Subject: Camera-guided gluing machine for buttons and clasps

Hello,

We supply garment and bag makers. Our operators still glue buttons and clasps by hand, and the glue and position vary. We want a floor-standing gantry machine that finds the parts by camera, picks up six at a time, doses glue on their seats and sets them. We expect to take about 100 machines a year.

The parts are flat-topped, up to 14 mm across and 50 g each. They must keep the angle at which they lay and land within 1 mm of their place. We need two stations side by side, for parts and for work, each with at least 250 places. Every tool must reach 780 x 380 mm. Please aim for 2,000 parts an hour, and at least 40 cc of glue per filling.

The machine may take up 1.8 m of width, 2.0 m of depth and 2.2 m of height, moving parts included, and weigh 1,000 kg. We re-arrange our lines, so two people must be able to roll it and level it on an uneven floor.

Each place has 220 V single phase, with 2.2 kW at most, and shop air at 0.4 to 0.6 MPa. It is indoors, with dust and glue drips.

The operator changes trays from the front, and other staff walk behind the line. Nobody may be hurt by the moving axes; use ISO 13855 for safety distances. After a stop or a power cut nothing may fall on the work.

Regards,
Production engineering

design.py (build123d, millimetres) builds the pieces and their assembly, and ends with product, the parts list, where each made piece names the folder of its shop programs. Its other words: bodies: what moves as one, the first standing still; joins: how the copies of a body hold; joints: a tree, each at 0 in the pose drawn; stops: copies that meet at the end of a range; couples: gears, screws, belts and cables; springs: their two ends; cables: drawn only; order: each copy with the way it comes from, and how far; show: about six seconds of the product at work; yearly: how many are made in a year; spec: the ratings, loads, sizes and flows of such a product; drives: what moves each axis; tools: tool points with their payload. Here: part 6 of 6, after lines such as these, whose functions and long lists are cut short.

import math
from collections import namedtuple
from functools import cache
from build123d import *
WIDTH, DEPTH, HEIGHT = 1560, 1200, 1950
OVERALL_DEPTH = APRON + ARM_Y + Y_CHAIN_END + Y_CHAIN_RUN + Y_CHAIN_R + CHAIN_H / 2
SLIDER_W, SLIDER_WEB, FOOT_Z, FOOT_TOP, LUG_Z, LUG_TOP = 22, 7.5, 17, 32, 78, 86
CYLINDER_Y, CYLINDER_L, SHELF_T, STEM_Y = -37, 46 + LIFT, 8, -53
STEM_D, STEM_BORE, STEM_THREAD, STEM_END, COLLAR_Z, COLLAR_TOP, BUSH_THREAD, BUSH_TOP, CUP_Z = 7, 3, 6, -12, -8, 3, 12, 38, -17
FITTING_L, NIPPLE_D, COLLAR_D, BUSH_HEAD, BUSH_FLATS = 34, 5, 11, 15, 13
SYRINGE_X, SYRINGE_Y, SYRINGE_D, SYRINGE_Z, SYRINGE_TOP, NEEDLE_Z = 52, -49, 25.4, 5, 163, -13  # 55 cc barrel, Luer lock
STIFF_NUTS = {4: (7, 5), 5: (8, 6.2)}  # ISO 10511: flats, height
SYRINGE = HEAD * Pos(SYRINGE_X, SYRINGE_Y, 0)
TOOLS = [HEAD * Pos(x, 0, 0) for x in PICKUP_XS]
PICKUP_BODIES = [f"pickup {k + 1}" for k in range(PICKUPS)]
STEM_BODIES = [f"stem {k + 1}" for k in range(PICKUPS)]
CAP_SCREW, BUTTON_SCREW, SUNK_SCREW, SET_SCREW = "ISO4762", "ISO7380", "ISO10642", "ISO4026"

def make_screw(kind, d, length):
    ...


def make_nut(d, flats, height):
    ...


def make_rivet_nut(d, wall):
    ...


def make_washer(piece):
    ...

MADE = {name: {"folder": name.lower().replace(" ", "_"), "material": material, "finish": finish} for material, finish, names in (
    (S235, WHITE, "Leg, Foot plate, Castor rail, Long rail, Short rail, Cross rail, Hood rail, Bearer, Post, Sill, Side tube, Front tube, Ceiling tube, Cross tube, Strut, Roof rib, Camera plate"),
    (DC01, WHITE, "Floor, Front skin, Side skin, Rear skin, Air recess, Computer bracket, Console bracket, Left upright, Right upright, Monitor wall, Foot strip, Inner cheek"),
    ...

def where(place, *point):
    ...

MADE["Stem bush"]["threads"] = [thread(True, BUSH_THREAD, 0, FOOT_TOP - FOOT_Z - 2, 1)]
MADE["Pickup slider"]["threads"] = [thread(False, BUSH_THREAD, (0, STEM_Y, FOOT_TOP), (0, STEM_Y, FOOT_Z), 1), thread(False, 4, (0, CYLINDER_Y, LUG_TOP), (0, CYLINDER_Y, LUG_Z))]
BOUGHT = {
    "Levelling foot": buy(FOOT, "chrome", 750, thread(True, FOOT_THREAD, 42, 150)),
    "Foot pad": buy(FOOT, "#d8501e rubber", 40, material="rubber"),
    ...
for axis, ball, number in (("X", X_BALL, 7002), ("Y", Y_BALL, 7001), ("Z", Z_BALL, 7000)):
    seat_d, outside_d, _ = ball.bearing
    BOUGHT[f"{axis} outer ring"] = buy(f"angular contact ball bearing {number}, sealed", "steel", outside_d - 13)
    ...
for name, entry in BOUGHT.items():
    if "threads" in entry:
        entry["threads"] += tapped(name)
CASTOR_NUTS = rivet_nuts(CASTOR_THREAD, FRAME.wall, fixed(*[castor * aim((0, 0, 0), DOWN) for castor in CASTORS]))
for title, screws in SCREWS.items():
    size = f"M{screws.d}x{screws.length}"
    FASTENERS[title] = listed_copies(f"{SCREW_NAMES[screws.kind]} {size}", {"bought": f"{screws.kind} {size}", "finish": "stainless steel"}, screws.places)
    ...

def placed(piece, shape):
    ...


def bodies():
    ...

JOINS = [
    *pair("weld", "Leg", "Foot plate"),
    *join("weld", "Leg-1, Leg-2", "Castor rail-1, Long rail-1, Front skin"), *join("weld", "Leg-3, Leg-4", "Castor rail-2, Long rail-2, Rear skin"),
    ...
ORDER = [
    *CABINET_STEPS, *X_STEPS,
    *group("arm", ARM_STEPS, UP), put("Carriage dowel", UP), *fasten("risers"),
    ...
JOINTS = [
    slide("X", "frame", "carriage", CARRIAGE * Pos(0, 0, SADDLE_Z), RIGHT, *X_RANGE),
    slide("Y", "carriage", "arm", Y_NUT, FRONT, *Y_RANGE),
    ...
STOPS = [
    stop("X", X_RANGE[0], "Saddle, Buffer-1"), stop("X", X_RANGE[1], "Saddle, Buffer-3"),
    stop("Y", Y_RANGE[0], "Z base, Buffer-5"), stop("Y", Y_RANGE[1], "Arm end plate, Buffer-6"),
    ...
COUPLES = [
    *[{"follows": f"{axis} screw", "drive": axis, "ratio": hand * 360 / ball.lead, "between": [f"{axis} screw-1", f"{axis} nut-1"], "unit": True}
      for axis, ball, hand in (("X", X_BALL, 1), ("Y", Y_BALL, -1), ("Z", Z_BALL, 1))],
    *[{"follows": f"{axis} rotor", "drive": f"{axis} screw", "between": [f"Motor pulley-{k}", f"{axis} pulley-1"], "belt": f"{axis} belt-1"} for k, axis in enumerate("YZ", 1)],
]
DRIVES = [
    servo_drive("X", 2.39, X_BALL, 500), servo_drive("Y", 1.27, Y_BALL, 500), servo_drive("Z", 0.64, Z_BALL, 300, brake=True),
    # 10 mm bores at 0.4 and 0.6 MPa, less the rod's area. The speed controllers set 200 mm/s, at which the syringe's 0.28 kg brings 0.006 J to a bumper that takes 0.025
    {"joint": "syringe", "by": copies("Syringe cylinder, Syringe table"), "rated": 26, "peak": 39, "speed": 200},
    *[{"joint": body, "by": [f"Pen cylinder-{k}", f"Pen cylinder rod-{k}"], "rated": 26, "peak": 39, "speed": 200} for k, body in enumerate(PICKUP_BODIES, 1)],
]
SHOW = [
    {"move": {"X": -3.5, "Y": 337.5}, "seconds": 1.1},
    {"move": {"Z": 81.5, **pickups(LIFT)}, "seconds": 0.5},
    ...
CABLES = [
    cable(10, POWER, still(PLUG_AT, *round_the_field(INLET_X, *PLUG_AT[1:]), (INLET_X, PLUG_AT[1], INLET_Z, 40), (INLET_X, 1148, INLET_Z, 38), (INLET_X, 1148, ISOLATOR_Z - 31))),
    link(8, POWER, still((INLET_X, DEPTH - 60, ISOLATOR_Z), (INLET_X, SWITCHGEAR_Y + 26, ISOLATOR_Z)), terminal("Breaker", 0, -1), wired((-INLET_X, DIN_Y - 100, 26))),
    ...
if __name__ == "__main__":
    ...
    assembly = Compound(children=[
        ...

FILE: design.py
        *placed("Countersunk screw M8x30", make_screw(SUNK_SCREW, 8, 30)),  # Countersunk screw M8x30
        *placed("Rivet nut M8 grip 4", make_rivet_nut(8, 4)),  # Rivet nut M8 grip 4
        *placed("Countersunk screw M4x12", make_screw(SUNK_SCREW, 4, 12)),  # Countersunk screw M4x12
        *placed("Cap screw M5x16", make_screw(CAP_SCREW, 5, 16)),  # Cap screw M5x16
        *placed("Cap screw M8x25", make_screw(CAP_SCREW, 8, 25)),  # Cap screw M8x25
        *placed("Rivet nut M8 grip 5", make_rivet_nut(8, 5)),  # Rivet nut M8 grip 5
        *placed("Button screw M4x12", make_screw(BUTTON_SCREW, 4, 12)),  # Button screw M4x12
        *placed("Rivet nut M4 grip 3", make_rivet_nut(4, 3)),  # Rivet nut M4 grip 3
        *placed("Button screw M4x16", make_screw(BUTTON_SCREW, 4, 16)),  # Button screw M4x16
        *placed("Nylon washer", make_washer("Nylon washer")),  # Nylon washer
        *placed("Rivet nut M5 grip 3", make_rivet_nut(5, 3)),  # Rivet nut M5 grip 3
        *placed("Cap screw M3x8", make_screw(CAP_SCREW, 3, 8)),  # Cap screw M3x8
        *placed("Cap screw M8x60", make_screw(CAP_SCREW, 8, 60)),  # Cap screw M8x60
        *placed("Cap screw M6x70", make_screw(CAP_SCREW, 6, 70)),  # Cap screw M6x70
        *placed("Cap screw M5x20", make_screw(CAP_SCREW, 5, 20)),  # Cap screw M5x20
        *placed("Set screw M5x8", make_screw(SET_SCREW, 5, 8)),  # Set screw M5x8
        *placed("Cap screw M8x50", make_screw(CAP_SCREW, 8, 50)),  # Cap screw M8x50
        *placed("Cap screw M5x50", make_screw(CAP_SCREW, 5, 50)),  # Cap screw M5x50
        *placed("Cap screw M4x35", make_screw(CAP_SCREW, 4, 35)),  # Cap screw M4x35
        *placed("Cap screw M3x30", make_screw(CAP_SCREW, 3, 30)),  # Cap screw M3x30
        *placed("Button screw M3x12", make_screw(BUTTON_SCREW, 3, 12)),  # Button screw M3x12
        *placed("Button screw M3x10", make_screw(BUTTON_SCREW, 3, 10)),  # Button screw M3x10
        *placed("Cap screw M4x20", make_screw(CAP_SCREW, 4, 20)),  # Cap screw M4x20
        *placed("Cap screw M5x25", make_screw(CAP_SCREW, 5, 25)),  # Cap screw M5x25
        *placed("Washer", make_washer("Washer")),  # Washer
        *placed("Stiff nut M5", make_nut(5, *STIFF_NUTS[5])),  # Stiff nut M5
        *placed("Set screw M4x6", make_screw(SET_SCREW, 4, 6)),  # Set screw M4x6
        *placed("Cap screw M3x14", make_screw(CAP_SCREW, 3, 14)),  # Cap screw M3x14
        *placed("Cap screw M3x12", make_screw(CAP_SCREW, 3, 12)),  # Cap screw M3x12
        *placed("Cap screw M4x12", make_screw(CAP_SCREW, 4, 12)),  # Cap screw M4x12
        *placed("Cap screw M3x6", make_screw(CAP_SCREW, 3, 6)),  # Cap screw M3x6
        *placed("Button screw M3x8", make_screw(BUTTON_SCREW, 3, 8)),  # Button screw M3x8
        *placed("Rivet nut M3 grip 1.5", make_rivet_nut(3, 1.5)),  # Rivet nut M3 grip 1.5
        *placed("Cap screw M5x40", make_screw(CAP_SCREW, 5, 40)),  # Cap screw M5x40
        *placed("Cap screw M4x16", make_screw(CAP_SCREW, 4, 16)),  # Cap screw M4x16
        *placed("Cap screw M3x10", make_screw(CAP_SCREW, 3, 10)),  # Cap screw M3x10
        *placed("Cap screw M4x18", make_screw(CAP_SCREW, 4, 18)),  # Cap screw M4x18
    ])

product = {
    "name": "Visual gantry glue dispensing machine",
    "yearly": 100,
    "pieces": {**MADE, **BOUGHT},
    "bodies": bodies(),
    "joins": JOINS,
    "joints": JOINTS,
    "stops": STOPS,
    "couples": COUPLES,
    "drives": DRIVES,
    "tools": [*[{"on": f"Suction cup-{k}", "at": where(tool, 0, STEM_Y, CUP_Z), "payload_kg": 0.05} for k, tool in enumerate(TOOLS, 1)],
              {"on": "Needle-1", "at": where(SYRINGE, 0, 0, NEEDLE_Z), "payload_kg": 0.06}],
    "springs": [{"copy": f"Stem spring-{k}", "from": [stem, where(tool, 0, STEM_Y, COLLAR_TOP)], "to": [body, where(tool, 0, STEM_Y, FOOT_Z)]}
                for k, (body, stem, tool) in enumerate(zip(PICKUP_BODIES, STEM_BODIES, TOOLS), 1)],
    "cables": CABLES,
    "order": ORDER,
    "show": SHOW,
    "spec": {"size": [WIDTH, OVERALL_DEPTH, HEIGHT], "grams": 800000, "volts": 220, "watts": 2200,
             "flows": [{"of": "air", "bar": 0.8, "in": where(TOOLS[0], 0, STEM_Y, CUP_Z + 1), "out": where(TOOLS[0], 0, STEM_Y, BUSH_TOP + FITTING_L - 1), "bore": 2}]},
}
